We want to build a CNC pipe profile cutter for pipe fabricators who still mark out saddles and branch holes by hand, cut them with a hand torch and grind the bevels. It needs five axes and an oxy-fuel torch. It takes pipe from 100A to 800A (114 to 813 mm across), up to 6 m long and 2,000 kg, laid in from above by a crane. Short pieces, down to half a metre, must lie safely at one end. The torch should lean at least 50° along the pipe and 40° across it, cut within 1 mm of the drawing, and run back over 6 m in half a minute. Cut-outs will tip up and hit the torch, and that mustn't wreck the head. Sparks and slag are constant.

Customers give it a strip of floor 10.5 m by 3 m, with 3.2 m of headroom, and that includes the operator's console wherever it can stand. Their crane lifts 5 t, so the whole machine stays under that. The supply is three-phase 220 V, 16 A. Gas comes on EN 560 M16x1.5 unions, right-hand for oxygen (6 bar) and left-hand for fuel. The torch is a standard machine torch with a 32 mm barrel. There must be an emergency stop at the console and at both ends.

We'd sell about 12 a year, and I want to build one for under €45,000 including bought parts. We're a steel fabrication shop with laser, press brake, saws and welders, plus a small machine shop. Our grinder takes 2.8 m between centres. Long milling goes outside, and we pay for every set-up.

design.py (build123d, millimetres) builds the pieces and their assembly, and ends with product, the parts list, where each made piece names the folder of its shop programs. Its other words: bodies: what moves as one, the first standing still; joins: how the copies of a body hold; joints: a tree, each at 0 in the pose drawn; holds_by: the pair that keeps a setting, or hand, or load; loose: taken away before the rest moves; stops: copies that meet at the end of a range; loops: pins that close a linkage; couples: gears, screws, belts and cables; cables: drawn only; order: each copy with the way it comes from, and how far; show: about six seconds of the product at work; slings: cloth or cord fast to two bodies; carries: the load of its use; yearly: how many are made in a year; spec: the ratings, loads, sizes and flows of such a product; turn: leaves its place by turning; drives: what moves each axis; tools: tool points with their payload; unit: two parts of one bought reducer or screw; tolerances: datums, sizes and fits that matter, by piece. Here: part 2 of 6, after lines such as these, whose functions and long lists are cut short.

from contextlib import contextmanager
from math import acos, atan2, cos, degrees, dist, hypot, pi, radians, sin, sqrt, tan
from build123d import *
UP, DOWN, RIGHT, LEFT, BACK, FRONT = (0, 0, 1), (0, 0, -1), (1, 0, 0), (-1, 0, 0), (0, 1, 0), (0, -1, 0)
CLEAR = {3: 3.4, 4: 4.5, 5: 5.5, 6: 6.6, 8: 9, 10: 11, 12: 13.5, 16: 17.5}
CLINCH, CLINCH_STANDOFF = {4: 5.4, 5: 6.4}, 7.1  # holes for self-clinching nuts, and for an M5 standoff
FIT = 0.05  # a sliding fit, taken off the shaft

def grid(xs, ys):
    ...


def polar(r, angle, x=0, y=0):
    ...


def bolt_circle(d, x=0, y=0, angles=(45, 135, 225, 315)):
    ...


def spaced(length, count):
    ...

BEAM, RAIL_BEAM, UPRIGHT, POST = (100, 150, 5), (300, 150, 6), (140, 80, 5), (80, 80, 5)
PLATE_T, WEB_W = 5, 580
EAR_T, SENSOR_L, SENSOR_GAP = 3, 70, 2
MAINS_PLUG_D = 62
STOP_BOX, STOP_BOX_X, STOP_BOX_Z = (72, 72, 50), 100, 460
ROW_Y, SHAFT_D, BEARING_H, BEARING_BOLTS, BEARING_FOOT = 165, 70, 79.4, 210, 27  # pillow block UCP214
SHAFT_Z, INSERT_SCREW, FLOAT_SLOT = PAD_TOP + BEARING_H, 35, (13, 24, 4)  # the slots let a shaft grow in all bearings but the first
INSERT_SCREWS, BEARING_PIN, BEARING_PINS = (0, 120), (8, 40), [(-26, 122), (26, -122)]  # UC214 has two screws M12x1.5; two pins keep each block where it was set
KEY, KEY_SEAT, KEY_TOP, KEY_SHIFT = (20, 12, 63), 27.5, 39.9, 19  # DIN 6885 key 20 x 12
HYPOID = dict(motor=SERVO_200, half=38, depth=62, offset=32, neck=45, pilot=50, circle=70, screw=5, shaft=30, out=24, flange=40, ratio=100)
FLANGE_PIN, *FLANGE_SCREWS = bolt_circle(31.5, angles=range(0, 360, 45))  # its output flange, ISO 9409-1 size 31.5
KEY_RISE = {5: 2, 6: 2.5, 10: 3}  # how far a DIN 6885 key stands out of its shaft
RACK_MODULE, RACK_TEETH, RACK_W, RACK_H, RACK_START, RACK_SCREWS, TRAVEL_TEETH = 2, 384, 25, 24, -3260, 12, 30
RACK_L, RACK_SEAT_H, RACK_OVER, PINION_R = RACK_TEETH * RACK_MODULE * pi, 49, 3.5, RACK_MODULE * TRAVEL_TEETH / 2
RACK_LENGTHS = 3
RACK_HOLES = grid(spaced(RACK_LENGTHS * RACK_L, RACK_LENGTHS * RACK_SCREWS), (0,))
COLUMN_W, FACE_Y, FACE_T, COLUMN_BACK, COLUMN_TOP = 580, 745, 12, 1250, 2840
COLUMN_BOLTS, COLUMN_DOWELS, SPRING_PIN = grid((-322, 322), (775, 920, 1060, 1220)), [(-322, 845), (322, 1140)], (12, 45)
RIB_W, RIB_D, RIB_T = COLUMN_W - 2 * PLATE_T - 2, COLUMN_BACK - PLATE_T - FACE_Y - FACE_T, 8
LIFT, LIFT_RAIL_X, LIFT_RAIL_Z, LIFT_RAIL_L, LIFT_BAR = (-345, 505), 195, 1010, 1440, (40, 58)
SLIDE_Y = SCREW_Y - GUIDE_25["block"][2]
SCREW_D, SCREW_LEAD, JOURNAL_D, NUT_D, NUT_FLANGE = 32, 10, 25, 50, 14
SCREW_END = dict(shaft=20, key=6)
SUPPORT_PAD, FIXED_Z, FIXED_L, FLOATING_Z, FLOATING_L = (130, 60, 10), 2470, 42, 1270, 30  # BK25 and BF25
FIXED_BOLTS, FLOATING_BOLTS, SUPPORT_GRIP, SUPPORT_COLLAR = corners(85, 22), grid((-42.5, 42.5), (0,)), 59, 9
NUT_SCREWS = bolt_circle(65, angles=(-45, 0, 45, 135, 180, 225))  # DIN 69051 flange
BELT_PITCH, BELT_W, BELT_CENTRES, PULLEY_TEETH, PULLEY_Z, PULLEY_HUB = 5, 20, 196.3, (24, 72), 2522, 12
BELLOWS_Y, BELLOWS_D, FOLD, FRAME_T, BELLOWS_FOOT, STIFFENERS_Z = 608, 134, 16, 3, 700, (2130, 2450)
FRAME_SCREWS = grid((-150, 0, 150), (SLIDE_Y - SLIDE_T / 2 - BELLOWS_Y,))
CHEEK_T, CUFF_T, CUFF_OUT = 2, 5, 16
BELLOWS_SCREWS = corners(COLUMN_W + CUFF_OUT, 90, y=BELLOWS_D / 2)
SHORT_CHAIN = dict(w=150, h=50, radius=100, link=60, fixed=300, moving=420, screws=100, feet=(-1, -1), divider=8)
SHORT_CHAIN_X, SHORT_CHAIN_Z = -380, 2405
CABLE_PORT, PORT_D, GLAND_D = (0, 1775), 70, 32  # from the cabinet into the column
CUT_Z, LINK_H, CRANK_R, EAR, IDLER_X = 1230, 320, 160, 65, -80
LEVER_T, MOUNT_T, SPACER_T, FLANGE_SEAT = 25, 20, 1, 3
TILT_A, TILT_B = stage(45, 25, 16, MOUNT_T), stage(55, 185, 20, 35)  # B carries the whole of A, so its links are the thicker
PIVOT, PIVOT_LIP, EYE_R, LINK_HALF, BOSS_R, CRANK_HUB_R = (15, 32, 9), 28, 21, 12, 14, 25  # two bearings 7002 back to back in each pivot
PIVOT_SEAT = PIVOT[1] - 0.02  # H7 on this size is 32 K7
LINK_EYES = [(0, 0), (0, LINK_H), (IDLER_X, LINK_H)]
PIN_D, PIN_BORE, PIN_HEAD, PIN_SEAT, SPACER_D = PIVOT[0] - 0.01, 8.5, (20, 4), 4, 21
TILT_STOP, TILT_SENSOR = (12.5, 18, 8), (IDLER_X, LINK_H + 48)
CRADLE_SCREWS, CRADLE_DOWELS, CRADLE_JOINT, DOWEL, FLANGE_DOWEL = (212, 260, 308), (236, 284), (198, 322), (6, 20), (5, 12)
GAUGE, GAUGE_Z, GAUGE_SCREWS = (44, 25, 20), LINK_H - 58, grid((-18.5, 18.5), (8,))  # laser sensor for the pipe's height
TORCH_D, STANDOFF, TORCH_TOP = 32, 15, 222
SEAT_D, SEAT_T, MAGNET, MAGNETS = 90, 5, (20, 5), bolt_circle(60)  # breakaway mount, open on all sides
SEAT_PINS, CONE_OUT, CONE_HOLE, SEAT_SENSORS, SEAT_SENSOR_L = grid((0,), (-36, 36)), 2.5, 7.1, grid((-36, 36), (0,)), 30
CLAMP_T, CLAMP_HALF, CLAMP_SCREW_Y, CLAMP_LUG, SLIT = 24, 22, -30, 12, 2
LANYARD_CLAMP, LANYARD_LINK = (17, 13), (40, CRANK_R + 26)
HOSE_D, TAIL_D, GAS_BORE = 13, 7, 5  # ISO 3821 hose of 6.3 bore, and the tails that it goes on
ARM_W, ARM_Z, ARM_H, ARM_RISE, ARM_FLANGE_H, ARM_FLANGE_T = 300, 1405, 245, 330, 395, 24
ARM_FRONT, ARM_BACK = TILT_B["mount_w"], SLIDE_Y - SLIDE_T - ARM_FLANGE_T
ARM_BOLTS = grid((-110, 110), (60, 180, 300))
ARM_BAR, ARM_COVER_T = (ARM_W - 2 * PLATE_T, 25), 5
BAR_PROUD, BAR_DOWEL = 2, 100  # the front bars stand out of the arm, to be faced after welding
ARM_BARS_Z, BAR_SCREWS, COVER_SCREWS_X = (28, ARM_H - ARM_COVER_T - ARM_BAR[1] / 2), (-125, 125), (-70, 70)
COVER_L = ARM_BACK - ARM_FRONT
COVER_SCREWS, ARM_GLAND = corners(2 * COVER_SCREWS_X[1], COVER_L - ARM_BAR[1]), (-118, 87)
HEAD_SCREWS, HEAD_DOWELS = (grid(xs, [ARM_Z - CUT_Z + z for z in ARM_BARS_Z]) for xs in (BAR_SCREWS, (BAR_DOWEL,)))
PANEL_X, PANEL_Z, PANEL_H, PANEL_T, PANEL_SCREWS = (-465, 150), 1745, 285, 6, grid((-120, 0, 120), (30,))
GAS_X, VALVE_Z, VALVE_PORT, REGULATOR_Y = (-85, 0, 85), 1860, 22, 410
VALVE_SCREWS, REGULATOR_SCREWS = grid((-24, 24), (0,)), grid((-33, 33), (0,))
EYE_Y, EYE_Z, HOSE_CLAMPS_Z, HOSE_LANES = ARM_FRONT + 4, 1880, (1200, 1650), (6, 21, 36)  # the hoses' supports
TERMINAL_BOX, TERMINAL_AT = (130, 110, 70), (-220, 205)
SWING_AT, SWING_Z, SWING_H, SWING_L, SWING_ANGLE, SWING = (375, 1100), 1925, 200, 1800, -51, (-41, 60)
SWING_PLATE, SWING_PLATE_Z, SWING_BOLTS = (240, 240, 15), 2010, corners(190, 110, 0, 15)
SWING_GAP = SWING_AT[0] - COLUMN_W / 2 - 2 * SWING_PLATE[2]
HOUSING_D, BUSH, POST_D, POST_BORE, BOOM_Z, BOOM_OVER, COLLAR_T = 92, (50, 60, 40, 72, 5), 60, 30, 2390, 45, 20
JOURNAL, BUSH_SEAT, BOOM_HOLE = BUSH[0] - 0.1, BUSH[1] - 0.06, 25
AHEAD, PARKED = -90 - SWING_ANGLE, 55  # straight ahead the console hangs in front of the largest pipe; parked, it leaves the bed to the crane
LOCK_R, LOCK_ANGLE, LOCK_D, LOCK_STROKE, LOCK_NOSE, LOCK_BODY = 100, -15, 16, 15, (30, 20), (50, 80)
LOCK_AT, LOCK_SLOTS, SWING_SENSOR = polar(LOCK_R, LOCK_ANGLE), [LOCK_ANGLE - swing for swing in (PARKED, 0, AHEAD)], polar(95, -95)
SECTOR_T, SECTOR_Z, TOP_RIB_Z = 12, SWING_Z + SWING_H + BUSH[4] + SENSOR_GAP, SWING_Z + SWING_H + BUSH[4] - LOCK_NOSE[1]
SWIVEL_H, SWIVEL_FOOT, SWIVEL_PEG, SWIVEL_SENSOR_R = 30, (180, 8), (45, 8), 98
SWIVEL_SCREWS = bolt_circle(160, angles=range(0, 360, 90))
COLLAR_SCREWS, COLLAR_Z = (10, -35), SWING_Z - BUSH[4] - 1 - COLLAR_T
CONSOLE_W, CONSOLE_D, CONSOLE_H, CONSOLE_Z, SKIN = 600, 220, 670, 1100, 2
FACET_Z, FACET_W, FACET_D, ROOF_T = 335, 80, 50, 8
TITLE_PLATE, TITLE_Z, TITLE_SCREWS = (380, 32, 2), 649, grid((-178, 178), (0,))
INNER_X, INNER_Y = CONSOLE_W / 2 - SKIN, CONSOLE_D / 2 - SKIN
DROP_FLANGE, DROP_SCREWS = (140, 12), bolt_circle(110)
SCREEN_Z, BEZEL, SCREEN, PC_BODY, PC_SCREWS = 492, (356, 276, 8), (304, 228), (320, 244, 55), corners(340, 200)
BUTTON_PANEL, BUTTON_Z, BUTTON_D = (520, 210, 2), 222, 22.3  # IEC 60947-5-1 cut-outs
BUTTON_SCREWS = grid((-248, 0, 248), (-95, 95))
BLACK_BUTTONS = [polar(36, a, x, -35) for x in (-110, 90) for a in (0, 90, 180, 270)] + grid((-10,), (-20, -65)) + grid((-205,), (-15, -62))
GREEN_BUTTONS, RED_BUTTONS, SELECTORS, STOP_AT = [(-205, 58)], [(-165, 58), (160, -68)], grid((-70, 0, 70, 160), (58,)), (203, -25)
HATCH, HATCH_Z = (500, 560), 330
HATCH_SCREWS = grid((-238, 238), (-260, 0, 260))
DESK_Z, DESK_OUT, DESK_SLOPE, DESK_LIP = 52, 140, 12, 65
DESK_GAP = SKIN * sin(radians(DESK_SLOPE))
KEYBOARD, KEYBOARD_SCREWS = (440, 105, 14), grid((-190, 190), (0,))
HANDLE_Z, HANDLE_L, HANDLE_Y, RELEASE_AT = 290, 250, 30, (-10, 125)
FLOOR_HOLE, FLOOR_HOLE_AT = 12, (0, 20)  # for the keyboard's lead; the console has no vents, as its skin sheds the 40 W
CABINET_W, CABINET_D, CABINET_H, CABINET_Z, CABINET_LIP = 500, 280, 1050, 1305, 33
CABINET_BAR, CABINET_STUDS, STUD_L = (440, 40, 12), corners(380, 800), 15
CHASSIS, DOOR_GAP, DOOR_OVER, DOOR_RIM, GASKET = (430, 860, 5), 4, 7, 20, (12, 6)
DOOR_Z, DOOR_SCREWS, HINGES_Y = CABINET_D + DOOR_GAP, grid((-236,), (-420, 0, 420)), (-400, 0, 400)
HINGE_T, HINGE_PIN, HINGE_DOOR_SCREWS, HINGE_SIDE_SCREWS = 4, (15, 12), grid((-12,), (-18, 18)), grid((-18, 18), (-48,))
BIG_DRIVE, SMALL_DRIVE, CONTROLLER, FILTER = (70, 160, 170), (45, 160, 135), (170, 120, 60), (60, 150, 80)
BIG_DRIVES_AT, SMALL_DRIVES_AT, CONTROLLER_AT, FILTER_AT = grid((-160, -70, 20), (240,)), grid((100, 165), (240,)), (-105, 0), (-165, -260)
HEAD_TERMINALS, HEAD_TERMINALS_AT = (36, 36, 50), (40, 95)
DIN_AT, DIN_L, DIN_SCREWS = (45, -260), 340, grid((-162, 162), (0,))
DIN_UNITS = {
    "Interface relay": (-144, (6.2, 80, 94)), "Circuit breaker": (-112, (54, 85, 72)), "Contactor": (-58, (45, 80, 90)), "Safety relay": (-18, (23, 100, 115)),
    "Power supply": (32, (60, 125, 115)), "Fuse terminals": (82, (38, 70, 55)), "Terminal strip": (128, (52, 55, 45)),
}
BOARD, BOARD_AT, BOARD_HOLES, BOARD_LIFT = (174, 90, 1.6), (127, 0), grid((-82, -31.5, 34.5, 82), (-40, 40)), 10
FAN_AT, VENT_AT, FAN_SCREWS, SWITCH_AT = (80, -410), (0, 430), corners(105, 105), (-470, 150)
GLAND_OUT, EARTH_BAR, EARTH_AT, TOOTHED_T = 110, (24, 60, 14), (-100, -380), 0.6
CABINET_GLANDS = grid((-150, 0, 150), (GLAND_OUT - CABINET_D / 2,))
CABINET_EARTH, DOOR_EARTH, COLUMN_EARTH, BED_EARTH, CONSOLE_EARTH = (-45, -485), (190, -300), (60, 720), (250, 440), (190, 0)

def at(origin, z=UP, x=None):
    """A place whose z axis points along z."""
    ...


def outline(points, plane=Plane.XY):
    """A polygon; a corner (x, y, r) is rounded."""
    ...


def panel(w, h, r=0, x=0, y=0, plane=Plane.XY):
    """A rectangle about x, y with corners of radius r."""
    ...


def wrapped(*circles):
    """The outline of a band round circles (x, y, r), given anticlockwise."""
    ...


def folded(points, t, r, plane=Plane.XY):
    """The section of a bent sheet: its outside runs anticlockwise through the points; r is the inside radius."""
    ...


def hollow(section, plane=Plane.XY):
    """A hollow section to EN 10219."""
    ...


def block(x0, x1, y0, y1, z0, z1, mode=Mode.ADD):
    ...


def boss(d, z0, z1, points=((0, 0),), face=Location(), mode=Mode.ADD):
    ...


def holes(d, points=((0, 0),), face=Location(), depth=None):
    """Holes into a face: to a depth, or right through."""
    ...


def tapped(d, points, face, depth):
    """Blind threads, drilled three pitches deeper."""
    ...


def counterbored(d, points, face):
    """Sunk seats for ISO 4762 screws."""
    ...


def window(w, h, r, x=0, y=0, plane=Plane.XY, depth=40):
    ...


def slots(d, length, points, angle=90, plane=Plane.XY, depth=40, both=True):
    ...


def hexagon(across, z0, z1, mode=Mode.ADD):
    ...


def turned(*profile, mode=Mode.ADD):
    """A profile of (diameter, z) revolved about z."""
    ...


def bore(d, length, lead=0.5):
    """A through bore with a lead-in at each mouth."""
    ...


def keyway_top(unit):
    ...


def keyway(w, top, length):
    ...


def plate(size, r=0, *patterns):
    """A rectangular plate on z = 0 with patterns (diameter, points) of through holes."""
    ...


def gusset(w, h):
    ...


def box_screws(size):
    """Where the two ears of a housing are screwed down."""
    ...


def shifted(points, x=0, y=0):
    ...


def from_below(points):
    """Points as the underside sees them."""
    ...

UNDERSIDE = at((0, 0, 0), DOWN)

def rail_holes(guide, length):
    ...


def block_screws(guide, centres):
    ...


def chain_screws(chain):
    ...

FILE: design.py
def bellows_plan(grow, out, front, side, plane=Plane.XY):
    """The U round the lift's rails: grown forward and sideways, so wide in front and at the sides."""
    w, d = COLUMN_W / 2 + out, BELLOWS_D
    return outline([(-w, d), (-w, -grow), (w, -grow), (w, d), (w - side, d), (w - side, front - grow), (side - w, front - grow), (side - w, d)], plane)


def make_bellows_frame():
    with BuildPart() as part:
        extrude(bellows_plan(3, CUFF_OUT, SLIDE_Y - BELLOWS_Y + 3, 45), PLATE_T)
        holes(CLEAR[5], FRAME_SCREWS)
        holes(4, BELLOWS_SCREWS)
    return part.part


def make_arm_flange():
    with BuildPart() as part:
        extrude(panel(ARM_W, ARM_FLANGE_H, 3, y=ARM_FLANGE_H / 2), ARM_FLANGE_T)
        window(140, 140, 30, y=115)
        holes(CLEAR[12], ARM_BOLTS)
        holes(8, shifted(PANEL_SCREWS, y=PANEL_Z - ARM_Z))
    return part.part


def make_arm_side():
    with BuildPart() as part:
        extrude(outline([(BAR_PROUD, 0), (COVER_L, 0), (COVER_L, ARM_RISE), (COVER_L - 140, ARM_RISE, 20), (COVER_L - 250, ARM_H, 20), (BAR_PROUD, ARM_H)]), PLATE_T)
    return part.part


def make_arm_floor():
    return plate((ARM_BAR[0], COVER_L - BAR_PROUD, PLATE_T))


def make_arm_bar():
    length, side = ARM_BAR
    with BuildPart() as part:
        extrude(panel(length, side), side)
        holes(8, grid(BAR_SCREWS, (0,)))
        holes(DOWEL[0], [(BAR_DOWEL, 0)])
        tapped(5, grid(COVER_SCREWS_X, (0,)), at((0, side / 2, side / 2), BACK), 10)
    return part.part


def make_arm_cover():
    feet = [p for x in GAS_X for p in shifted(REGULATOR_SCREWS, x, REGULATOR_Y - (ARM_FRONT + ARM_BACK) / 2)]
    return plate((ARM_BAR[0] - 2, COVER_L - 2, ARM_COVER_T), 3, (CLEAR[5], COVER_SCREWS), (5, feet), (GLAND_D, [ARM_GLAND]))


def make_hose_stand():
    h, r = EYE_Z - ARM_Z - ARM_H, PORT_D / 2 + 12
    with BuildPart() as part:
        extrude(outline([(-25, 0), (25, 0), (25, h - 70, 40), (r, h - 25, 40), (r, h + r, r - 1), (-r, h + r, r - 1), (-r, h - 25, 40), (-25, h - 70, 40)]), RIB_T)
        holes(PORT_D, [(0, h)])
    return part.part


def make_valve_panel():
    (x0, x1), h = PANEL_X, PANEL_H
    with BuildPart() as part:
        extrude(outline([(-ARM_W / 2, 0, 10), (x1, 0, 10), (x1, h, 10), (x0, h, 10), (x0, h / 2, 10)]), PANEL_T)
        holes(CLEAR[8], PANEL_SCREWS)
        holes(6, [(SHORT_CHAIN_X + y, SHORT_CHAIN_Z - SHORT_CHAIN["moving"] - PANEL_Z) for _, y in chain_screws(SHORT_CHAIN)])
        holes(5, shifted(box_screws(TERMINAL_BOX), *TERMINAL_AT) + [p for x in GAS_X for p in shifted(VALVE_SCREWS, x, VALVE_Z - PANEL_Z)])
    return part.part


# ---------------------------------------------------------------- link head


def bearing_seats(points, t):
    """A seat in each face. The lip between them is gripped by the two outer rings, and touches nothing else."""
    holes(PIVOT_LIP, points)
    for face, spots in ((Pos(0, 0, t), points), (UNDERSIDE, from_below(points))):
        holes(PIVOT_SEAT, spots, face, PIVOT[2])
        lead_ins(PIVOT_SEAT, spots, face)


def lead_ins(d, points, face):
    with Locations(*[face * Pos(x, y, -0.25) for x, y in points]):
        Cone(d / 2, d / 2 + 0.5, 0.5, mode=Mode.SUBTRACT)


def pin_seats(points, face):
    holes(8, points, face)
    holes(PIVOT[0], points, face, PIN_SEAT)


def make_tilt_crank():
    top = Pos(0, 0, LEVER_T)
    with BuildPart() as part:
        extrude(wrapped((0, 0, CRANK_HUB_R), (EAR, CRANK_R, BOSS_R), (0, CRANK_R, BOSS_R)), LEVER_T, dir=UP)
        holes(HYPOID["flange"], face=UNDERSIDE, depth=FLANGE_SEAT)
        lead_ins(HYPOID["flange"], [(0, 0)], UNDERSIDE)
        holes(12)
        counterbored(5, FLANGE_SCREWS, top)
        holes(FLANGE_DOWEL[0], [FLANGE_PIN])
        pin_seats([(0, CRANK_R), (EAR, CRANK_R)], top)
        holes(36, [(25, 120)])
    return part.part


def make_tilt_idler():
    with BuildPart() as part:
        extrude(wrapped((0, 0, BOSS_R), (0, CRANK_R, BOSS_R)), LEVER_T, dir=UP)
        pin_seats([(0, CRANK_R)], Pos(0, 0, LEVER_T))
        pin_seats([(0, 0)], UNDERSIDE)
    return part.part


def link(eyes, t):
    with BuildPart() as part:
        with BuildSketch() as sketch:
            with Locations(*eyes):
                Circle(EYE_R)
            for a, b in zip(eyes, eyes[1:]):
                with Locations(((a[0] + b[0]) / 2, (a[1] + b[1]) / 2)):
                    Rectangle(abs(b[0] - a[0]) or 2 * LINK_HALF, abs(b[1] - a[1]) or 2 * LINK_HALF)
            if len(eyes) > 2:
                Polygon((0, LINK_H), (-55, LINK_H), (0, LINK_H - 55), align=None)
            fillet(sketch.edges().filter_by(GeomType.LINE).vertices(), 12)
        extrude(amount=t)
        bearing_seats(eyes, t)
    return part.part


def make_long_link():
    return link(LINK_EYES, TILT_A["link"])


def make_tie_rod():
    return link(LINK_EYES[:2], TILT_A["link"])


def make_main_long_link():
    return link(LINK_EYES, TILT_B["link"])


def make_main_tie_rod():
    return link(LINK_EYES[:2], TILT_B["link"])


def tilt_stops(reach):
    """Two sleeved screw heads, which idler and crank meet two degrees past the range."""
    r, over = TILT_STOP[1] / 2, reach + 2
    edge = degrees(atan2(CRANK_R, EAR) - acos((CRANK_HUB_R - BOSS_R) / hypot(EAR, CRANK_R))) - over
    return [polar(BOSS_R + r, 180 + over, *polar(45, 90 + over, IDLER_X, LINK_H)), polar(55, edge + 90, *polar(CRANK_HUB_R + r, edge, 0, LINK_H))]


def tilt_mount(tilt):
    """Seats for a tilt reducer, the idler's bearings, the home switch and the stops."""
    holes(HYPOID["pilot"], [(0, LINK_H)])
    counterbored(HYPOID["screw"], bolt_circle(HYPOID["circle"], 0, LINK_H), Pos(0, 0, MOUNT_T))
    bearing_seats([(IDLER_X, LINK_H)], MOUNT_T)
    holes(12, [TILT_SENSOR])
    holes(8, tilt_stops(tilt["reach"]))


def make_head_plate():
    with BuildPart() as part:
        extrude(panel(ARM_W, ARM_H, 3, y=ARM_Z - CUT_Z + ARM_H / 2), MOUNT_T)
        tilt_mount(TILT_B)
        counterbored(8, HEAD_SCREWS, Pos(0, 0, MOUNT_T))
        holes(DOWEL[0], HEAD_DOWELS)
    return part.part


def make_cross_tilt_plate():
    back, (foot, top) = TILT_B["front"], CRADLE_JOINT
    edge = at((back, 0, MOUNT_T / 2), RIGHT)
    with BuildPart() as part:
        extrude(outline([(-142, LINK_H - 20, 25), (-25, GAUGE_Z - 14, 40), (back - 25, foot, 20), (back, foot, 3), (back, top, 3), (30, LINK_H + 45, 40), (-90, LINK_H + 63, 20), (-142, LINK_H + 30, 20)]), MOUNT_T)
        tilt_mount(TILT_A)
        holes(56, [(120, 266)])
        tapped(6, grid(CRADLE_SCREWS, (0,)), edge, 14)
        holes(DOWEL[0], grid(CRADLE_DOWELS, (0,)), edge, 14)
        tapped(3, from_below(shifted(GAUGE_SCREWS, y=GAUGE_Z)), UNDERSIDE, 8)
    return part.part


def make_cradle():
    x, (foot, top), low = MOUNT_T / 2 - TILT_A["mount_w"], CRADLE_JOINT, CRANK_R - 16
    with BuildPart() as part:
        extrude(outline([(-10, low, 30), (EAR + 16, low, 15), (EAR + 16, CRANK_R + 16, 15), (x + 16, top, 10), (x - 14, top, 5), (x - 14, foot - 4, 5)]), TILT_B["output"])
        pin_seats(from_below([(0, CRANK_R), (EAR, CRANK_R)]), UNDERSIDE)
        counterbored(6, from_below(grid((x,), CRADLE_SCREWS)), UNDERSIDE)
        holes(DOWEL[0], grid((x,), CRADLE_DOWELS))
    return part.part


def make_torch_link():
    seat = Pos(0, CRANK_R, TILT_A["output"])
    with BuildPart() as part:
        extrude(wrapped((0, CRANK_R, SEAT_D / 2), (EAR, CRANK_R, 18)), TILT_A["output"], dir=UP)
        pin_seats(from_below([(0, CRANK_R), (EAR, CRANK_R)]), UNDERSIDE)
        holes(MAGNET[0] + 0.1, MAGNETS, seat, MAGNET[1] + 0.2)  # the magnets are glued in flush
        holes(8, SEAT_PINS, seat)
        holes(3, [LANYARD_LINK])
    return part.part


def make_breakaway_plate():
    with BuildPart() as part:
        boss(SEAT_D, 0, SEAT_T)
        holes(CONE_HOLE, SEAT_PINS)
        holes(5, SEAT_SENSORS)
    return part.part


def torch_clamp_blank():
    w, back, lug = CLAMP_HALF, TILT_A["front"] - SEAT_T, CLAMP_SCREW_Y - 8
    side = [(CLAMP_LUG, lug, 2), (CLAMP_LUG, -w, 6), (w, -CLAMP_LUG, 6), (w, back, 1)]
    with BuildPart() as part:
        extrude(outline(side + [(-x, y, r) for x, y, r in reversed(side)]), CLAMP_T)
        holes(TORCH_D)  # standard 32 mm machine torch barrel
        holes(3, [LANYARD_CLAMP])
        holes(5, face=at((CLAMP_LUG, CLAMP_SCREW_Y, CLAMP_T / 2), RIGHT), depth=2 * CLAMP_LUG)
        holes(CLEAR[5], face=at((CLAMP_LUG, CLAMP_SCREW_Y, CLAMP_T / 2), RIGHT), depth=CLAMP_LUG)
    return part.part


def make_torch_clamp():
    with BuildPart() as part:
        add(torch_clamp_blank())
        block(-SLIT / 2, SLIT / 2, 2 * CLAMP_SCREW_Y, 0, 0, CLAMP_T, Mode.SUBTRACT)
    return part.part


def pivot_pin(t):
    """For an eye of thickness t. It ends short of its seat's floor, so that its screw clamps rings and spacers."""
    d, (head, high), length = PIN_D, PIN_HEAD, t + SPACER_T + PIN_SEAT - 0.5
    with BuildPart() as part:
        turned((PIN_BORE, high), (head, high), (head, 0), (d, 0), (d, 0.5 - length), (d - 1, -length), (PIN_BORE, -length))
    return part.part


def make_pivot_pin():
    return pivot_pin(TILT_A["link"])


def make_main_pivot_pin():
    return pivot_pin(TILT_B["link"])


# ---------------------------------------------------------------- swing arm and console


def make_swing_plate():
    return plate(SWING_PLATE, 12, (CLEAR[12], SWING_BOLTS))


def make_swing_rib():
    with BuildPart() as part:
        extrude(outline([(-SWING_GAP, -105), (58, -45, 40), (58, 45, 40), (-SWING_GAP, 105)]), RIB_T)
        holes(HOUSING_D + 0.4)
    return part.part


def make_swing_top_rib():
    with BuildPart() as part:
        extrude(outline([(-SWING_GAP, -115), (15, -115, 20), (130, -50, 25), (130, 0, 25), (-SWING_GAP, 105)]), SECTOR_T)
        holes(HOUSING_D + 0.4)
        holes(LOCK_NOSE[0], [LOCK_AT])
        holes(12, [SWING_SENSOR])
    return part.part


def make_swing_gusset():
    return gusset(50, 150)


def make_index_sector():
    with BuildPart() as part:
        extrude(wrapped((0, 0, 45), *[(*polar(LOCK_R, angle), 22) for angle in LOCK_SLOTS]), SECTOR_T, dir=UP)
        holes(POST_D + 0.4)
        for angle in LOCK_SLOTS:
            slots(LOCK_D + 0.2, LOCK_D + 4, [polar(LOCK_R, angle)], angle)  # radial, so that neither height nor radius has to match
    return part.part


def make_swing_housing():
    with BuildPart() as part:
        boss(HOUSING_D, 0, SWING_H)
        bore(BUSH_SEAT, SWING_H, 1)
    return part.part


def make_pivot_post():
    d, low, top = JOURNAL, -SWING_H - 2 * BUSH[4] - COLLAR_T - 4, BOOM_Z - SWING_Z - SWING_H - BUSH[4]
    with BuildPart() as part:
        turned((POST_BORE, low), (d - 2, low), (d, low + 1), (d, 0), (POST_D, 0), (POST_D, top), (POST_BORE, top))
        for angle in COLLAR_SCREWS:
            holes(10.2, face=Rot(0, 0, angle) * at((d / 2, 0, COLLAR_Z + COLLAR_T / 2 + top - BOOM_Z), RIGHT), depth=d / 2 - 12)
    return part.part


def make_stop_collar():
    reach, horn, r = 65, 10, 38
    meets = degrees(acos((SWING_GAP - horn) / reach))
    with BuildPart() as part:
        for angle in (180 - meets - SWING[1], 180 + meets - SWING[0]):
            extrude(wrapped((0, 0, r), (*polar(reach, angle), horn)), COLLAR_T, dir=UP)
        holes(BUSH[0])
        for angle in COLLAR_SCREWS:
            holes(10, face=Rot(0, 0, angle) * at((reach, 0, COLLAR_T / 2), RIGHT), depth=reach)
    return part.part


def make_boom():
    with BuildPart() as part:
        extrude(hollow(POST, Plane.YZ.offset(-BOOM_OVER)), SWING_L + 2 * BOOM_OVER)
        holes(BOOM_HOLE, grid((0, SWING_L), (0,)), at((0, 0, -POST[1] / 2), DOWN), POST[2])  # cable ways
    return part.part


def make_drop_tube():
    with BuildPart() as part:
        boss(POST_D, 0, BOOM_Z - CONSOLE_Z - CONSOLE_H - SWIVEL_H - DROP_FLANGE[1])
        holes(POST_D - 2 * PLATE_T)
    return part.part


def make_drop_flange():
    with BuildPart() as part:
        extrude(wrapped((0, 0, DROP_FLANGE[0] / 2), (*polar(SWIVEL_SENSOR_R, 90 - AHEAD), 6)), DROP_FLANGE[1], dir=UP)  # its ear is the swivel switch's target
        holes(40)
        holes(CLEAR[8], DROP_SCREWS)
    return part.part


def make_console_shell():
    w, d = CONSOLE_W / 2, CONSOLE_D / 2
    with BuildPart() as part:
        extrude(folded([(w, -INNER_Y), (w, d), (-w, d), (-w, -INNER_Y)], SKIN, 2), CONSOLE_H)
        extrude(outline([(-INNER_Y, FACET_Z), (FACET_D - INNER_Y, CONSOLE_H), (-INNER_Y, CONSOLE_H)], Plane.YZ), CONSOLE_W, both=True, mode=Mode.SUBTRACT)
        window(HATCH[0] - 50, HATCH[1] - 50, 15, y=HATCH_Z, plane=Plane.XZ.offset(-d))
        holes(CLINCH[4], HATCH_SCREWS, at((0, 0, HATCH_Z), FRONT))
        holes(CLEAR[5], grid((HANDLE_Y,), (-HANDLE_L / 2, HANDLE_L / 2)), at((w, 0, HANDLE_Z), RIGHT), SKIN)
        holes(BUTTON_D, [RELEASE_AT], at((w, 0, 0), RIGHT), SKIN)
    return part.part


def make_console_front():
    w = INNER_X
    with BuildPart() as part:
        extrude(outline([(-w, 0), (w, 0), (w, FACET_Z), (w - FACET_W, CONSOLE_H), (FACET_W - w, CONSOLE_H), (-w, FACET_Z)]), SKIN)
        window(PC_BODY[0] + 2, PC_BODY[1] + 2, 2, y=SCREEN_Z)
        window(BUTTON_PANEL[0] - 44, BUTTON_PANEL[1] - 36, 5, y=BUTTON_Z)
        holes(CLEAR[4], shifted(PC_SCREWS, y=SCREEN_Z))
        holes(CLINCH[4], shifted(BUTTON_SCREWS, y=BUTTON_Z) + shifted(TITLE_SCREWS, y=TITLE_Z))
    return part.part


def facet_corners(side):
    """A console facet's corners: top front, top rear and bottom."""
    return [Vector(side * (INNER_X - FACET_W), -INNER_Y, CONSOLE_H), Vector(side * INNER_X, FACET_D - INNER_Y, CONSOLE_H), Vector(side * INNER_X, -INNER_Y, FACET_Z)]


def facet_plane(side):
    a, b, c = facet_corners(side)
    return Plane(a, x_dir=b - a, z_dir=(c - a).cross(b - a))


def make_console_facet():
    flat = [facet_plane(1).to_local_coords(p) for p in facet_corners(1)]
    with BuildPart() as part:
        extrude(outline([(p.X, p.Y) for p in flat]), SKIN)
    return part.part


def make_console_roof():
    w, d = INNER_X, INNER_Y
    with BuildPart() as part:
        extrude(outline([(FACET_W - w, -d), (w - FACET_W, -d), (w, FACET_D - d), (w, d, 4), (-w, d, 4), (-w, FACET_D - d)]), ROOF_T)
        holes(BOOM_HOLE)
        holes(8, SWIVEL_SCREWS)
        holes(12, [(0, SWIVEL_SENSOR_R)])
    return part.part


def make_console_floor():
    with BuildPart() as part:
        extrude(panel(2 * INNER_X, 2 * INNER_Y, 3), SKIN)
        holes(FLOOR_HOLE, [FLOOR_HOLE_AT])
        holes(5, [CONSOLE_EARTH])
    return part.part


def make_console_hatch():
    return plate((*HATCH, SKIN), 10, (CLEAR[4], HATCH_SCREWS))


def make_title_plate():
    return plate(TITLE_PLATE, 3, (CLEAR[4], TITLE_SCREWS))


def make_button_panel():
    return plate(BUTTON_PANEL, 5, (CLEAR[4], BUTTON_SCREWS), (BUTTON_D, BLACK_BUTTONS + GREEN_BUTTONS + RED_BUTTONS + SELECTORS + [STOP_AT]))


def desk_top():
    """The middle of the desk's sloping top, from its root on the console."""
    return Rot(DESK_SLOPE, 0, 0) * Pos(0, -DESK_OUT / 2, 0)


def make_console_desk():
    drop = DESK_OUT * tan(radians(DESK_SLOPE))
    with BuildPart() as part:
        extrude(folded([(0, 0), (-DESK_OUT, -drop), (-DESK_OUT, -drop - DESK_LIP)], SKIN, 2, Plane.YZ), INNER_X, both=True)
        holes(CLEAR[4], KEYBOARD_SCREWS, desk_top(), SKIN)
        holes(16, face=desk_top(), depth=SKIN)
    return part.part


def make_desk_cheek():
    slope, under = tan(radians(DESK_SLOPE)), SKIN / cos(radians(DESK_SLOPE))
    with BuildPart() as part:
        extrude(outline([(DESK_GAP, DESK_GAP * slope - under), (SKIN - DESK_OUT, (SKIN - DESK_OUT) * slope - under, 3), (SKIN - DESK_OUT, -DESK_OUT * slope - DESK_LIP), (DESK_GAP, -DESK_OUT * slope - DESK_LIP, 20)]), SKIN)
    return part.part


# ---------------------------------------------------------------- drive cabinet


def make_cabinet_body():
    w, d = CABINET_W / 2, CABINET_D
    with BuildPart() as part:
        extrude(folded([(CABINET_LIP - w, d), (-w, d), (-w, 0), (w, 0), (w, d), (w - CABINET_LIP, d)], SKIN, 2, Plane.XZ), CABINET_H / 2, both=True)
        holes(CLEAR[8], CABINET_STUDS)
        holes(5, [CABINET_EARTH])
        holes(BUTTON_D, face=at((-w, *SWITCH_AT), LEFT), depth=SKIN)
        holes(PORT_D, [(0, CABLE_PORT[1] - CABINET_Z)])
        holes(CLINCH_STANDOFF, DOOR_SCREWS, Pos(0, 0, d), SKIN)
        holes(CLINCH[4], [p for y in HINGES_Y for p in shifted(HINGE_SIDE_SCREWS, y)], at((w, 0, d), RIGHT), SKIN)
    return part.part


def make_cabinet_end():
    return plate((CABINET_W - 2 * SKIN, CABINET_D - 2 * SKIN, FRAME_T), 3, (GLAND_D, CABINET_GLANDS))


def make_cabinet_lip():
    return plate((CABINET_W - 2 * CABINET_LIP, CABINET_LIP, SKIN))


def make_cabinet_door():
    w, h, rim = CABINET_W / 2 + DOOR_OVER, CABINET_H / 2 + DOOR_OVER, SKIN - DOOR_RIM
    with BuildPart() as part:
        for across, along_it, plane in ((w, h, Plane.XZ), (h, w, Plane.YZ)):
            extrude(folded([(across, rim), (across, SKIN), (-across, SKIN), (-across, rim)], SKIN, 2, plane), along_it - 3 * SKIN, both=True)
        holes(CLEAR[5], DOOR_SCREWS)
        holes(CLINCH[4], [p for y in HINGES_Y for p in shifted(HINGE_DOOR_SCREWS, CABINET_W / 2, y)])
        holes(CLEAR[4], shifted(FAN_SCREWS, *FAN_AT) + shifted(FAN_SCREWS, *VENT_AT))
        holes(5, [DOOR_EARTH])
        slots(5, 88, [(x + step, y) for x, y in (FAN_AT, VENT_AT) for step in range(-40, 41, 10)])
    return part.part


def chassis_units():
    return [(BIG_DRIVE, BIG_DRIVES_AT), (SMALL_DRIVE, SMALL_DRIVES_AT), (CONTROLLER, [CONTROLLER_AT]), (FILTER, [FILTER_AT]), (HEAD_TERMINALS, [HEAD_TERMINALS_AT]), (EARTH_BAR, [EARTH_AT])]


def make_chassis_plate():
    ears = [p for size, spots in chassis_units() for spot in spots for p in shifted(box_screws(size), *spot)]
    return plate(CHASSIS, 5, (CLEAR[8], CABINET_STUDS), (5, ears + shifted(DIN_SCREWS, *DIN_AT)), (3, shifted(BOARD_HOLES, *BOARD_AT)))


def make_relay_board():
    return plate(BOARD, 0, (3.2, BOARD_HOLES))


# ---------------------------------------------------------------- bought parts


def shank(d, length):
    turned((0, 0), (0, -length), (d - 1.2, -length), (d, 0.6 - length), (d, 0))


def cap_screw(d, length):
    head, key = {3: (5.5, 2.5), 4: (7, 3), 5: (8.5, 4), 6: (10, 5), 8: (13, 6), 10: (16, 8), 12: (18, 10), 16: (24, 14)}[d]
    with BuildPart() as part:
        shank(d, length)
        boss(head, 0, d)
        hexagon(key, 0.45 * d, d, Mode.SUBTRACT)
    return part.part

def button_screw(d, length):
    head, high, key = {4: (7.6, 2.2, 2.5), 5: (9.5, 2.75, 3), 8: (14, 4.4, 5)}[d]
    with BuildPart() as part:
        shank(d, length)
        turned((0, 0), (head, 0), (head, 0.2 * high), (0.88 * head, 0.45 * high), (0.48 * head, high), (0, high))
        hexagon(key, 0.4 * high, high, Mode.SUBTRACT)
    return part.part


def hex_bolt(d, length):
    with BuildPart() as part:
        shank(d, length)
        hexagon(1.5 * d, 0, 0.625 * d)
    return part.part


def set_screw(d, length):
    with BuildPart() as part:
        shank(d, length)
        hexagon(d / 2, -0.39 * length, 0, Mode.SUBTRACT)
    return part.part


def spring_pin(size, length):
    d, inside = size + 0.08, 0.6 * size  # 0.6 over size when free; drawn nearly closed
    with BuildPart() as part:
        turned((inside, 0), (d - 1, 0), (d, 2), (d, length - 2), (d - 1, length), (inside, length))
        block(0, d, -0.5, 0.5, 0, length, Mode.SUBTRACT)
    return part.part


def make_spring_pin():
    return spring_pin(*SPRING_PIN)


def make_bearing_spring_pin():
    return spring_pin(*BEARING_PIN)


def make_bearing_set_screw():
    return set_screw(12, 12)


def make_bearing_peg_screw():
    return set_screw(12, 16)


def nut(d, across, high):
    with BuildPart() as part:
        hexagon(across, 0, high)
        holes(d)
    return part.part


def ring(inside, outside, high):
    with BuildPart() as part:
        boss(outside, 0, high)
        holes(inside)
    return part.part


def make_shaft_key():
    with BuildPart() as part:
        with BuildSketch(Plane.YZ):
            SlotOverall(KEY[2], KEY[0], rotation=90)
        extrude(amount=KEY[1])
    return part.part


def make_pillow_block():
    foot = BEARING_FOOT - BEARING_H
    with BuildPart() as part:
        extrude(outline([(-133, -BEARING_H), (133, -BEARING_H), (133, foot, 5), (-133, foot, 5)]), 36, both=True)
        extrude(outline([(-77, foot), (77, foot), (77, 77, 76), (-77, 77, 76)]), 24, both=True)
        boss(9, 70, 88, face=at((0, 0, 0), BACK))  # grease nipple
        turned((0, -40), (112, -40), (112, -15), (88.1, -15), (88.1, -8.05), (104.1, -8.05), (104.1, 8.05), (88.1, 8.05), (88.1, 15), (112, 15), (112, 40), (0, 40), mode=Mode.SUBTRACT)
        slots(25, 30, grid((-BEARING_BOLTS / 2, BEARING_BOLTS / 2), (0,)), 0, Plane.XZ, 100)
        holes(BEARING_PIN[0], [(y, x) for x, y in BEARING_PINS], at((0, 0, 0), FRONT))
    return part.part


def make_pillow_block_insert():
    with BuildPart() as part:
        turned((SHAFT_D, -30), (88, -30), (88, -8), (104, -8), (104, 8), (88, 8), (88, 44), (SHAFT_D, 44))
        for angle in INSERT_SCREWS:
            holes(12, face=Rot(0, 0, angle) * at((44, 0, INSERT_SCREW), RIGHT), depth=20)
    return part.part


def keyed_end(unit, z0, z1):
    """A shaft end with its key on +x."""
    boss(unit["shaft"], z0, z1)
    block(0, unit["shaft"] / 2 + KEY_RISE[unit["key"]], -unit["key"] / 2, unit["key"] / 2, z1 - min(1.7 * unit["shaft"], unit["out"] - 8), z1 - 1)


def servo(m):
    w = m["side"] / 2
    with BuildPart() as part:
        extrude(panel(m["side"], m["side"], 4), -m["flange"])
        cut = m["circle"] / sqrt(2) - 1.3 * m["screw"] - w
        extrude(outline([(cut, -w), (w, -cut), (w, cut), (cut, w), (-cut, w), (-w, cut), (-w, -cut), (-cut, -w)]), 20 - m["length"])
        boss(m["side"] - 6, -m["length"], 0)  # encoder
        boss(m["pilot"] - FIT, 0, 3)
        block(-11, 11, w - 6, w + 14, 4 - m["length"], 46 - m["length"])  # keyed plugs for power and encoder
        turned((0, -50.05), (w + 0.1, -50.05), (w + 0.1, -11.95), (m["shaft"] + 0.1, -11.95), (m["shaft"] + 0.1, 3), (0, 3), mode=Mode.SUBTRACT)
        holes(CLEAR[m["screw"]], bolt_circle(m["circle"]))
    return part.part


def servo_rotor(m):
    with BuildPart() as part:
        boss(m["side"] / 2, -50, -12)
        keyed_end(m, -12, m["out"])
    return part.part


def motor_seat(g):
    """Where a reducer takes its motor."""
    return at((g["neck"], g["offset"], -g["depth"] / 2), LEFT) if "offset" in g else Pos(0, 0, -g["depth"])


def input_profile(g, play=0):
    """A reducer's input: the sleeve for the motor's shaft, its bearing, and the worm or sun."""
    sleeve, deep = g["motor"]["shaft"] + 8 + 2 * play, g["motor"]["out"] + 3
    end = g["neck"] + 20 if "offset" in g else g["depth"] - 60.5
    return [(0, 6 - play), (sleeve, 6 - play), (sleeve, 14 - play), (sleeve + 6, 14 - play), (sleeve + 6, 22 + play), (sleeve, 22 + play), (sleeve, deep + play), (18 + 2 * play, deep + play), (18 + 2 * play, end + play), (0, end + play)]


def output_profile(g, play=0):
    """A reducer's output wheel or planet carrier, with its journal."""
    wheel, back = (2 * g["offset"] - 19, 10 - g["depth"]) if "offset" in g else (g["side"] - 24, -60)
    return [(0, back - play), (wheel + 2 * play, back - play), (wheel + 2 * play, -20 + play), (g["shaft"] + 5 + 2 * play, -20 + play), (g["shaft"] + 5 + 2 * play, 5), (0, 5)]


def reducer(g):
    m, seat = g["motor"], motor_seat(g)
    with BuildPart() as part:
        if "offset" in g:
            h, w = g["half"], m["side"] / 2
            extrude(outline([(-h, -h, h / 4), (h, -h, h / 4), (h, g["offset"] + w), (-h, g["offset"] + w, h / 4)]), -g["depth"])
            extrude(panel(2 * w, 2 * w, 4, plane=Plane(seat)), g["neck"] - h)
        else:
            extrude(panel(g["side"], g["side"], 8), -18)
            boss(g["side"] - 4, -g["depth"], 0)
            extrude(panel(g["side"], g["side"], 8, plane=Plane(seat)), 40)
        boss(g["pilot"] - FIT, 0, 5)
        turned(*output_profile(g, 0.05), mode=Mode.SUBTRACT)
        revolve(seat * outline([(d / 2, z) for d, z in input_profile(g, 0.05)], Plane.XZ), Axis(seat), mode=Mode.SUBTRACT)
        boss(m["pilot"], 0, 6, face=seat, mode=Mode.SUBTRACT)
        boss(m["screw"], 0, 13, bolt_circle(m["circle"]), seat, Mode.SUBTRACT)
        holes(g["screw"], bolt_circle(g["circle"]), depth=2 * g["screw"] + 2)
    return part.part


def reducer_input(g):
    m = g["motor"]
    with BuildPart() as part:
        turned(*input_profile(g))
        boss(m["shaft"], 0, m["out"] + 1, mode=Mode.SUBTRACT)
        keyway(m["key"], keyway_top(m), m["out"] + 1)
    return part.part


def reducer_output(g):
    with BuildPart() as part:
        turned(*output_profile(g))
        if "flange" in g:
            d, face = g["flange"] - 0.02, Pos(0, 0, g["out"])
            turned((0, 0), (g["shaft"], 0), (g["shaft"], 6), (d, 6), (d, g["out"]), (0, g["out"]))
            holes(5, FLANGE_SCREWS, face, 11)
            holes(FLANGE_DOWEL[0], [FLANGE_PIN], face, FLANGE_DOWEL[1] / 2)
        else:
            keyed_end(g, 0, g["out"])
    return part.part


def rail_section(guide, play=0):
    w, h = guide["w"] / 2 + play, guide["h"]
    side = [(w, 0), (w, 0.3 * h + play), (w - 3.5, 0.42 * h + play), (w - 3.5, 0.62 * h - play), (w, 0.74 * h - play), (w, h - 2 + play), (w - 2, h + play)]
    return outline(side + [(-y, z) for y, z in reversed(side)], Plane.YZ)


def profile_rail(guide, length):
    points = grid(rail_holes(guide, length), (0,))
    with BuildPart() as part:
        extrude(rail_section(guide), length)
        holes(guide["screw"] + 1, points)
        holes(guide["sink"][0], points, Pos(0, 0, guide["h"]), guide["sink"][1])
    return part.part


def guide_block(guide):
    w, length, h = guide["block"]
    with BuildPart() as part:
        block(14 - length / 2, length / 2 - 14, -w / 2, w / 2, guide["under"], h)
        block(-length / 2, length / 2, 1 - w / 2, w / 2 - 1, guide["under"], h - 4)  # end caps and scrapers
        extrude(rail_section(guide, 0.03), length, both=True, mode=Mode.SUBTRACT)
        holes(guide["screw"], block_screws(guide, [(0, 0)]), Pos(0, 0, h), guide["deep"])
    return part.part


def make_rack():
    m, slope, length = RACK_MODULE, tan(radians(20)), RACK_LENGTHS * RACK_L  # the butted lengths are drawn as one
    top, root = pi * m / 4 + m * slope, pi * m / 4 - 1.25 * m * slope
    teeth = [(x + dx, RACK_W / 2 - dy) for x in spaced(length, RACK_LENGTHS * RACK_TEETH) for dx, dy in ((-top, 0), (-root, 2.25 * m), (root, 2.25 * m), (top, 0))]
    with BuildPart() as part:
        extrude(Face(Wire.make_polygon([(0, -RACK_W / 2), (0, RACK_W / 2), *teeth, (length, RACK_W / 2), (length, -RACK_W / 2)])), RACK_H, dir=UP)
        counterbored(6, shifted(RACK_HOLES, y=-RACK_OVER), Pos(0, 0, RACK_H))
    return part.part


def make_ball_screw():
    low, shoulder, top = FLOATING_Z + FLOATING_L / 2 + 2, FIXED_Z - FIXED_L / 2, PULLEY_Z + PULLEY_HUB + BELT_W + 4
    with BuildPart() as part:
        boss(SCREW_D, low - FIXED_Z, shoulder - FIXED_Z)
        boss(JOURNAL_D, FLOATING_Z - FLOATING_L / 2 - FIXED_Z, PULLEY_Z - FIXED_Z)
        keyed_end(dict(SCREW_END, out=top - PULLEY_Z + 6), 0, top - FIXED_Z)
    return part.part


def make_ball_nut():
    with BuildPart() as part:
        boss(80, -NUT_FLANGE, 0)
        block(-40, 40, -31, 31, -NUT_FLANGE, 0, Mode.INTERSECT)
        boss(NUT_D - FIT, 0, 76)
        holes(SCREW_D + 0.1)
        holes(CLEAR[8], NUT_SCREWS)
    return part.part


def screw_support(length, bolts):
    base = SUPPORT_PAD[2] - LIFT_BAR[1]
    with BuildPart() as part:
        block(-53, 53, base, base + SUPPORT_GRIP, -length / 2, length / 2)
        block(-32, 32, base, 32, -length / 2, length / 2)
        holes(34.1)
        boss(44.1, 5.95 - length / 2, length / 2 - 5.95, mode=Mode.SUBTRACT)
        holes(CLEAR[10], bolts, at((0, 0, 0), BACK))
    return part.part


def support_ring(length, collar):
    with BuildPart() as part:
        boss(34, -length / 2 - collar, length / 2)
        boss(44, 6 - length / 2, length / 2 - 6)
        holes(JOURNAL_D)
    return part.part


def pulley_d(teeth):
    return teeth * BELT_PITCH / pi - 1.14


def pulley(teeth, unit, hub, flanged):
    d, top = pulley_d(teeth), PULLEY_HUB + BELT_W + 2
    with BuildPart() as part:
        boss(d, PULLEY_HUB, top)
        holes(3.2, bolt_circle(d - 1.2, angles=[k * 360 / teeth for k in range(teeth)]))
        boss(hub, 0, PULLEY_HUB)
        if flanged:
            boss(d + 7, PULLEY_HUB - 1, PULLEY_HUB)
            boss(d + 7, top, top + 1)
        holes(unit["shaft"])
        keyway(unit["key"], keyway_top(unit), top + 1)
        holes(5, face=at((hub / 2, 0, PULLEY_HUB / 2), RIGHT), depth=hub / 2)
    return part.part


def make_lift_belt():
    small, large = (pulley_d(n) / 2 for n in PULLEY_TEETH)  # the belt is drawn without its teeth
    with BuildPart() as part:
        extrude(wrapped((0, 0, large + 1.7), (0, BELT_CENTRES, small + 1.7)), BELT_W, dir=UP)
        extrude(wrapped((0, 0, large), (0, BELT_CENTRES, small)), BELT_W, dir=UP, mode=Mode.SUBTRACT)
    return part.part


def buffer(size, stud):
    with BuildPart() as part:
        turned((0, 0), (size[0], 0), (size[0], size[1], size[0] / 8), (0, size[1]))
        shank(stud, 10)
    return part.part


def barrel(d, length):
    with BuildPart() as part:
        boss(d, 0, length)
    return part.part


def dowel(d, length):
    with BuildPart() as part:
        turned((0, 0), (0.8 * d, 0), (d, 0.1 * d), (d, length - 0.1 * d), (0.8 * d, length), (0, length))
    return part.part


def pivot_ring(outer):
    """One ring of a sealed bearing; the inner one is drawn with the balls"""
    inside, outside, w = PIVOT
    d, play = (outside, 0.02) if outer else (inside, 0)
    with BuildPart() as part:
        turned((d, 0), (23 + play, 0), (23 + play, 3 - play), (26 + play, 3 - play), (26 + play, w - 3 + play), (23 + play, w - 3 + play), (23 + play, w), (d, w))
    return part.part


def bellows(height, folds, stiffeners=()):
    """Pleated cloth between two screwed cuffs."""
    step, w, t = (height - 2 * CUFF_T) / folds / 2, COLUMN_W / 2, 2
    zigzag = [(FOLD * (k % 2), CUFF_T + k * step) for k in range(2 * folds + 1)]
    pleats = Face(Wire.make_polygon([(inward - w, BELLOWS_D, z) for inward, z in zigzag] + [(inward + t - w, BELLOWS_D, z) for inward, z in reversed(zigzag)]))
    with BuildPart() as part:
        sweep(pleats, Wire.make_polygon([(-w, BELLOWS_D), (-w, 0), (w, 0), (w, BELLOWS_D)], close=False), transition=Transition.RIGHT)
        for z in (0, height - CUFF_T):
            extrude(bellows_plan(0, CUFF_OUT, FOLD + t, CUFF_OUT + FOLD + t, Plane.XY.offset(z)), CUFF_T)
        holes(CLEAR[4], BELLOWS_SCREWS)
        for z in stiffeners:
            extrude(bellows_plan(3, 3, 10, 10, Plane.XY.offset(CUFF_T + round(z / step / 2) * 2 * step - 2)), 4)
    return part.part


def drag_chain(c):
    """Lying along x with its bend about the origin: the fixed run below, the moving run above."""
    w, h, r = c["w"] / 2, c["h"] / 2, c["radius"]
    ends = ((c["fixed"], -r), (c["moving"], r))
    turns = round(pi * r / c["link"])
    links = [Pos(x, y) for end, y in ends for x in range(c["link"] // 2, end - 30, c["link"])] + [Rot(0, 0, a) * Pos(0, r) for a in spaced(180, turns)]
    with BuildPart() as part:
        with BuildSketch(Plane.XY.offset(-w), Plane.XY.offset(w - 10)):
            Circle(r + h)
            Circle(r - h, mode=Mode.SUBTRACT)
            Rectangle(2 * r, 4 * r, align=(Align.MIN, Align.CENTER), mode=Mode.SUBTRACT)
            for end, y in ends:
                with Locations((0, y)):
                    Rectangle(end + 20, 2 * h, align=(Align.MIN, Align.CENTER))
        extrude(amount=10)
        with Locations(*[place * Pos(0, side * (h - 3)) for place in links for side in (-1, 1)]):
            Box(0.3 * c["link"] + 10, 4, 2 * w - 10)  # cross bars
        with Locations(*[place * Pos(0, 0, -c["divider"]) for place in links]):
            Box(0.3 * c["link"], 2 * h - 6, 3)  # dividers keep the hoses from the cables
        for (end, y), side in zip(ends, c["feet"]):
            block(end - 20, end + 20, y + side * h, y + side * (h - 8), -w, w)  # end brackets
            holes(CLEAR[6], chain_screws(c), at((end, y + side * h, 0), (0, side, 0)), 8)
    return part.part


def housing(size, plugs=0):
    """A unit that is screwed down by two ears, with plugs on its face."""
    w, h, d = size
    with BuildPart() as part:
        extrude(panel(w, h, 4), d)
        extrude(panel(min(w - 10, 40), h + 32, 4), EAR_T)
        holes(CLEAR[5], box_screws(size))
        for y in spaced(h, plugs):
            block(-10, 10, y - h / 2 - 14, y - h / 2 + 14, d, d + 8)
    return part.part


def top_hat(play=0):
    return outline([(-13.5 - play, 0), (13.5 + play, 0), (13.5 + play, 6.5 - play), (17.5 + play, 6.5 - play), (17.5 + play, 7.5), (-17.5 - play, 7.5), (-17.5 - play, 6.5 - play), (-13.5 - play, 6.5 - play)], Plane.YZ)


def make_top_hat_rail():
    with BuildPart() as part:
        extrude(top_hat(), DIN_L / 2, both=True)  # EN 60715, 35 x 7.5
        block(-DIN_L, DIN_L, -12.5, 12.5, 1, 8, Mode.SUBTRACT)
        holes(CLEAR[5], DIN_SCREWS)
    return part.part


def rail_unit(name):
    w, h, d = DIN_UNITS[name][1]
    with BuildPart() as part:
        block(-w / 2, w / 2, -h / 2, h / 2, 4.5, 0.75 * d)
        block(-w / 2, w / 2, -22.5, 22.5, 10, d)
        extrude(top_hat(), w, both=True, mode=Mode.SUBTRACT)
    return part.part


def standoff(d, across, length, stud):
    with BuildPart() as part:
        hexagon(across, 0, length)
        shank(d, stud)
        holes(d, face=Pos(0, 0, length), depth=length - 2)
    return part.part


def panel_switch(head):
    with BuildPart() as part:
        boss(22, -14, 0)
        block(-7, 7, -7, 7, -45, -14)  # contact block; the slim one-piece type
        turned((0, 0), (29, 0), (29, 7, 2), (23, 7), (23, 10, 1), (0, 10))
        if head == "mushroom":
            turned((0, 10), (20, 10), (20, 18), (40, 18), (40, 30, 7), (0, 30))
        if head == "lever":
            extrude(panel(7, 26, 3, plane=Plane.XY.offset(10)), 14)
    return part.part


def make_emergency_stop_station():
    with BuildPart() as part:
        add(housing(STOP_BOX))
        turned((0, 0), (22, 0), (22, STOP_BOX[2] + 10), (40, STOP_BOX[2] + 10), (40, STOP_BOX[2] + 22, 7), (0, STOP_BOX[2] + 22))
    return part.part


def make_cable_gland():
    with BuildPart() as part:
        boss(GLAND_D, -11, 0)
        hexagon(36, 0, 6)
        turned((0, 6), (35, 6), (35, 24, 4), (0, 24))
        holes(25)
    return part.part


def grommet(d, grip):
    """For a hole of diameter d, with a small lip that is pushed through it."""
    with BuildPart() as part:
        turned((d - 6, -3, 1), (d - 1, -3), (d + 2, 0), (d, 0), (d, grip), (d + 4, grip), (d + 4, grip + 2), (d - 6, grip + 2, 1))
    return part.part


def make_tube_plug():
    w, h, wall = POST
    with BuildPart() as part:
        extrude(panel(w, h, 2 * wall), 4)
        extrude(panel(w - 2 * wall, h - 2 * wall, wall), -18)
        extrude(panel(w - 3 * wall, h - 3 * wall, wall / 2), -18, mode=Mode.SUBTRACT)
    return part.part


def make_mains_plug():
    with BuildPart() as part:
        turned((0, 0), (30, 0), (34, 22), (52, 36), (MAINS_PLUG_D, 70), (MAINS_PLUG_D, 98), (49, 98), (49, 135), (45, 135), (45, 100), (0, 100))  # IEC 60309
        boss(5, 100, 133, bolt_circle(21.5))
    return part.part


def make_panel_computer():
    with BuildPart() as part:
        extrude(panel(*BEZEL[:2], 6), BEZEL[2])
        extrude(panel(*PC_BODY[:2], 3), -PC_BODY[2])
        window(SCREEN[0] - 4, SCREEN[1] - 4, 0, plane=Plane.XY.offset(BEZEL[2]), depth=4)
        extrude(panel(*SCREEN, plane=Plane.XY.offset(BEZEL[2] - 4)), 3, mode=Mode.SUBTRACT)
        boss(4, 0, 7, PC_SCREWS, mode=Mode.SUBTRACT)
    return part.part


def make_keyboard():
    w, h, t = KEYBOARD
    with BuildPart() as part:
        extrude(panel(w, h, 6), t - 3)
        with Locations((0, 0, t - 3)), GridLocations(26, 23, 16, 4):
            Box(22, 19, 6)
        boss(4, 0, 9.5, KEYBOARD_SCREWS, mode=Mode.SUBTRACT)
    return part.part


def make_console_handle():
    h = HANDLE_L / 2
    with BuildPart() as part:
        with BuildLine(Plane.YZ) as path:
            FilletPolyline((-h, 0), (-h, 40), (h, 40), (h, 0), radius=20)
        with BuildSketch(), Locations((0, -h)):
            Circle(6)
        sweep(path=path.line)
        boss(5, 0, 12, grid((0,), (-h, h)), mode=Mode.SUBTRACT)
    return part.part


def make_flanged_bush():
    inside, outside, length, flange, t = BUSH
    with BuildPart() as part:
        turned((inside, t), (inside, t - length), (outside, t - length), (outside, 0), (flange, 0), (flange, t))
    return part.part


def make_shot_bolt():
    with BuildPart() as part:
        shank(*LOCK_NOSE)
        turned((0, 0), (LOCK_BODY[0], 0), (*LOCK_BODY, 3), (0, LOCK_BODY[1]))
        boss(LOCK_D, -LOCK_NOSE[1], 10, mode=Mode.SUBTRACT)
        boss(22, 10, 40 + LOCK_STROKE, mode=Mode.SUBTRACT)
    return part.part


def make_shot_bolt_pin():
    d, tip = LOCK_D - FIT, -LOCK_NOSE[1] - LOCK_STROKE
    with BuildPart() as part:
        turned((0, tip), (d - 3, tip), (d, tip + 3), (d, 10), (21.9, 10), (21.9, 40), (0, 40))
    return part.part


def swivel_spigot(play=0):
    t = SWIVEL_FOOT[1]
    return [(60 + 2 * play, t), (60 + 2 * play, 18), (76 + 2 * play, 18), (76 + 2 * play, 26 + play), (40, 26 + play)]


def make_console_swivel():
    t, (r, peg) = SWIVEL_FOOT[1], SWIVEL_PEG
    with BuildPart() as part:
        turned(*swivel_spigot(FIT), (40, SWIVEL_H), (DROP_FLANGE[0], SWIVEL_H), (DROP_FLANGE[0], t))
        holes(8, DROP_SCREWS, Pos(0, 0, SWIVEL_H), 15)
        with BuildSketch(Plane.XY.offset(t)):
            SlotArc(Edge.make_three_point_arc(*[polar(r, -AHEAD * k / 2) for k in range(3)]), peg + FIT)  # its ends stop the peg
        extrude(amount=5.5, mode=Mode.SUBTRACT)
    return part.part


def make_console_swivel_foot():
    (d, t), (r, peg) = SWIVEL_FOOT, SWIVEL_PEG
    with BuildPart() as part:
        turned((40, 0), (d, 0), (d, t), *swivel_spigot())
        boss(peg, t, t + 5, [(r, 0)])
        holes(CLEAR[8], SWIVEL_SCREWS)
    return part.part


def make_locating_screw():
    with BuildPart() as part:
        turned((0, 0), (0, -16), (8, -16), (8, -3), (2, 0))
        hexagon(4, -16, -11, Mode.SUBTRACT)
    return part.part


def make_height_sensor():
    w, h, d = GAUGE
    with BuildPart() as part:
        extrude(panel(w, h, 2), d)
        block(-16, 16, -h / 2, 1 - h / 2, 4, d - 4, Mode.SUBTRACT)  # window
        holes(CLEAR[3], GAUGE_SCREWS)
    return part.part


def clinch_nut(d):
    with BuildPart() as part:
        boss({4: 7.9, 5: 8.7}[d], 0, 2)
        boss(CLINCH[d], -0.9, 0)
        holes(d)
    return part.part


def make_earth_stud():
    with BuildPart() as part:
        turned((0, 0), (5, 0), (5, 9.4), (3.8, 10), (0, 10))
    return part.part


def make_earth_lug():
    with BuildPart() as part:
        boss(10, 0, 1)
        block(0, 10, -2.5, 2.5, 0, 1)
        block(10, 20, -2.5, 2.5, 0, 5)
        holes(5.3)
    return part.part


def make_hose_clamp():
    with BuildPart() as part:
        extrude(panel(120, 24, 4), 8)
        block(-44, 6, -12, 12, 0, 36)
        holes(CLEAR[6], [(y, x) for x, y in chain_screws(SHORT_CHAIN)])
        holes(HOSE_D, [(lane - 40, SHORT_CHAIN["h"] / 2) for lane in HOSE_LANES], at((0, 0, 0), FRONT))
    return part.part


def left_hand_mark(across, z):
    """The groove through a hexagon's corners that marks a left-hand thread."""
    turned((across + 0.5, z), (across + 6, z - 1.5), (across + 6, z + 1.5), mode=Mode.SUBTRACT)


def make_gas_inlet():
    with BuildPart() as part:
        boss(TAIL_D, -35, 0)
        boss(16, -14, 40)  # EN 560 nipple M16x1.5 with its cone seat
        hexagon(22, 0, 26)  # it houses the check valve
        holes(GAS_BORE)
        turned((0, 35), (GAS_BORE, 35), (11, 40), (0, 40), mode=Mode.SUBTRACT)
    return part.part


def make_fuel_inlet():
    with BuildPart() as part:
        add(make_gas_inlet())
        left_hand_mark(22, 13)
    return part.part


def make_main_switch_body():
    with BuildPart() as part:
        extrude(panel(54, 50, 3), 60)
        boss(22, 0, 45, mode=Mode.SUBTRACT)
    return part.part


def make_filter_fan():
    with BuildPart() as part:
        extrude(panel(120, 120, 6), 25)
        holes(112, face=Pos(0, 0, 25), depth=22)
        slots(5, 70, grid(range(-40, 41, 10), (0,)))
        boss(45, 0, 24)
        holes(4, FAN_SCREWS)
    return part.part


def make_outlet_filter():
    with BuildPart() as part:
        extrude(panel(120, 120, 6), 12)
        window(94, 94, 3, depth=9)  # it holds the mat
        slots(5, 88, grid(range(-40, 41, 10), (0,)))
        holes(4, FAN_SCREWS)
    return part.part


def make_door_gasket():
    w, h = CABINET_W - 2 * CABINET_LIP + 2, CABINET_H - 2 * CABINET_LIP + 2
    with BuildPart() as part:
        extrude(panel(w + 2 * GASKET[0], h + 2 * GASKET[0], GASKET[0] + 2), -GASKET[1])
        window(w, h, 2)
    return part.part


def make_door_hinge():
    x, z = HINGE_PIN
    pin = at((x, 0, z), BACK)
    with BuildPart() as part:
        extrude(outline([(0, -58), (HINGE_T, -58), (HINGE_T, -38), (x + 5, -26), (x + 5, z), (x - 5, z), (x - 5, -20), (0, -20)], Plane.XZ), 30, both=True)
        boss(12, -30, 30, face=pin)
        block(0, 2 * x, -15, 15, 0, 2 * z, Mode.SUBTRACT)
        boss(6 - FIT, -30, 30, face=pin)
        holes(CLEAR[4], HINGE_SIDE_SCREWS, at((0, 0, 0), RIGHT))
    return part.part


def make_door_hinge_leaf():
    (x, z), low = HINGE_PIN, DOOR_GAP + SKIN
    pin = at((x, 0, z), BACK)
    with BuildPart() as part:
        extrude(outline([(-22, -28, 4), (0, -28, 4), (6, -14.9), (x, -14.9), (x, 14.9), (6, 14.9), (0, 28, 4), (-22, 28, 4)], Plane.XY.offset(low)), HINGE_T)
        boss(11, -14.9, 14.9, face=pin)
        holes(6, face=pin)
        holes(CLEAR[4], HINGE_DOOR_SCREWS)
    return part.part


def make_door_standoff():
    return ring(5, CLINCH_STANDOFF, SKIN + DOOR_GAP)
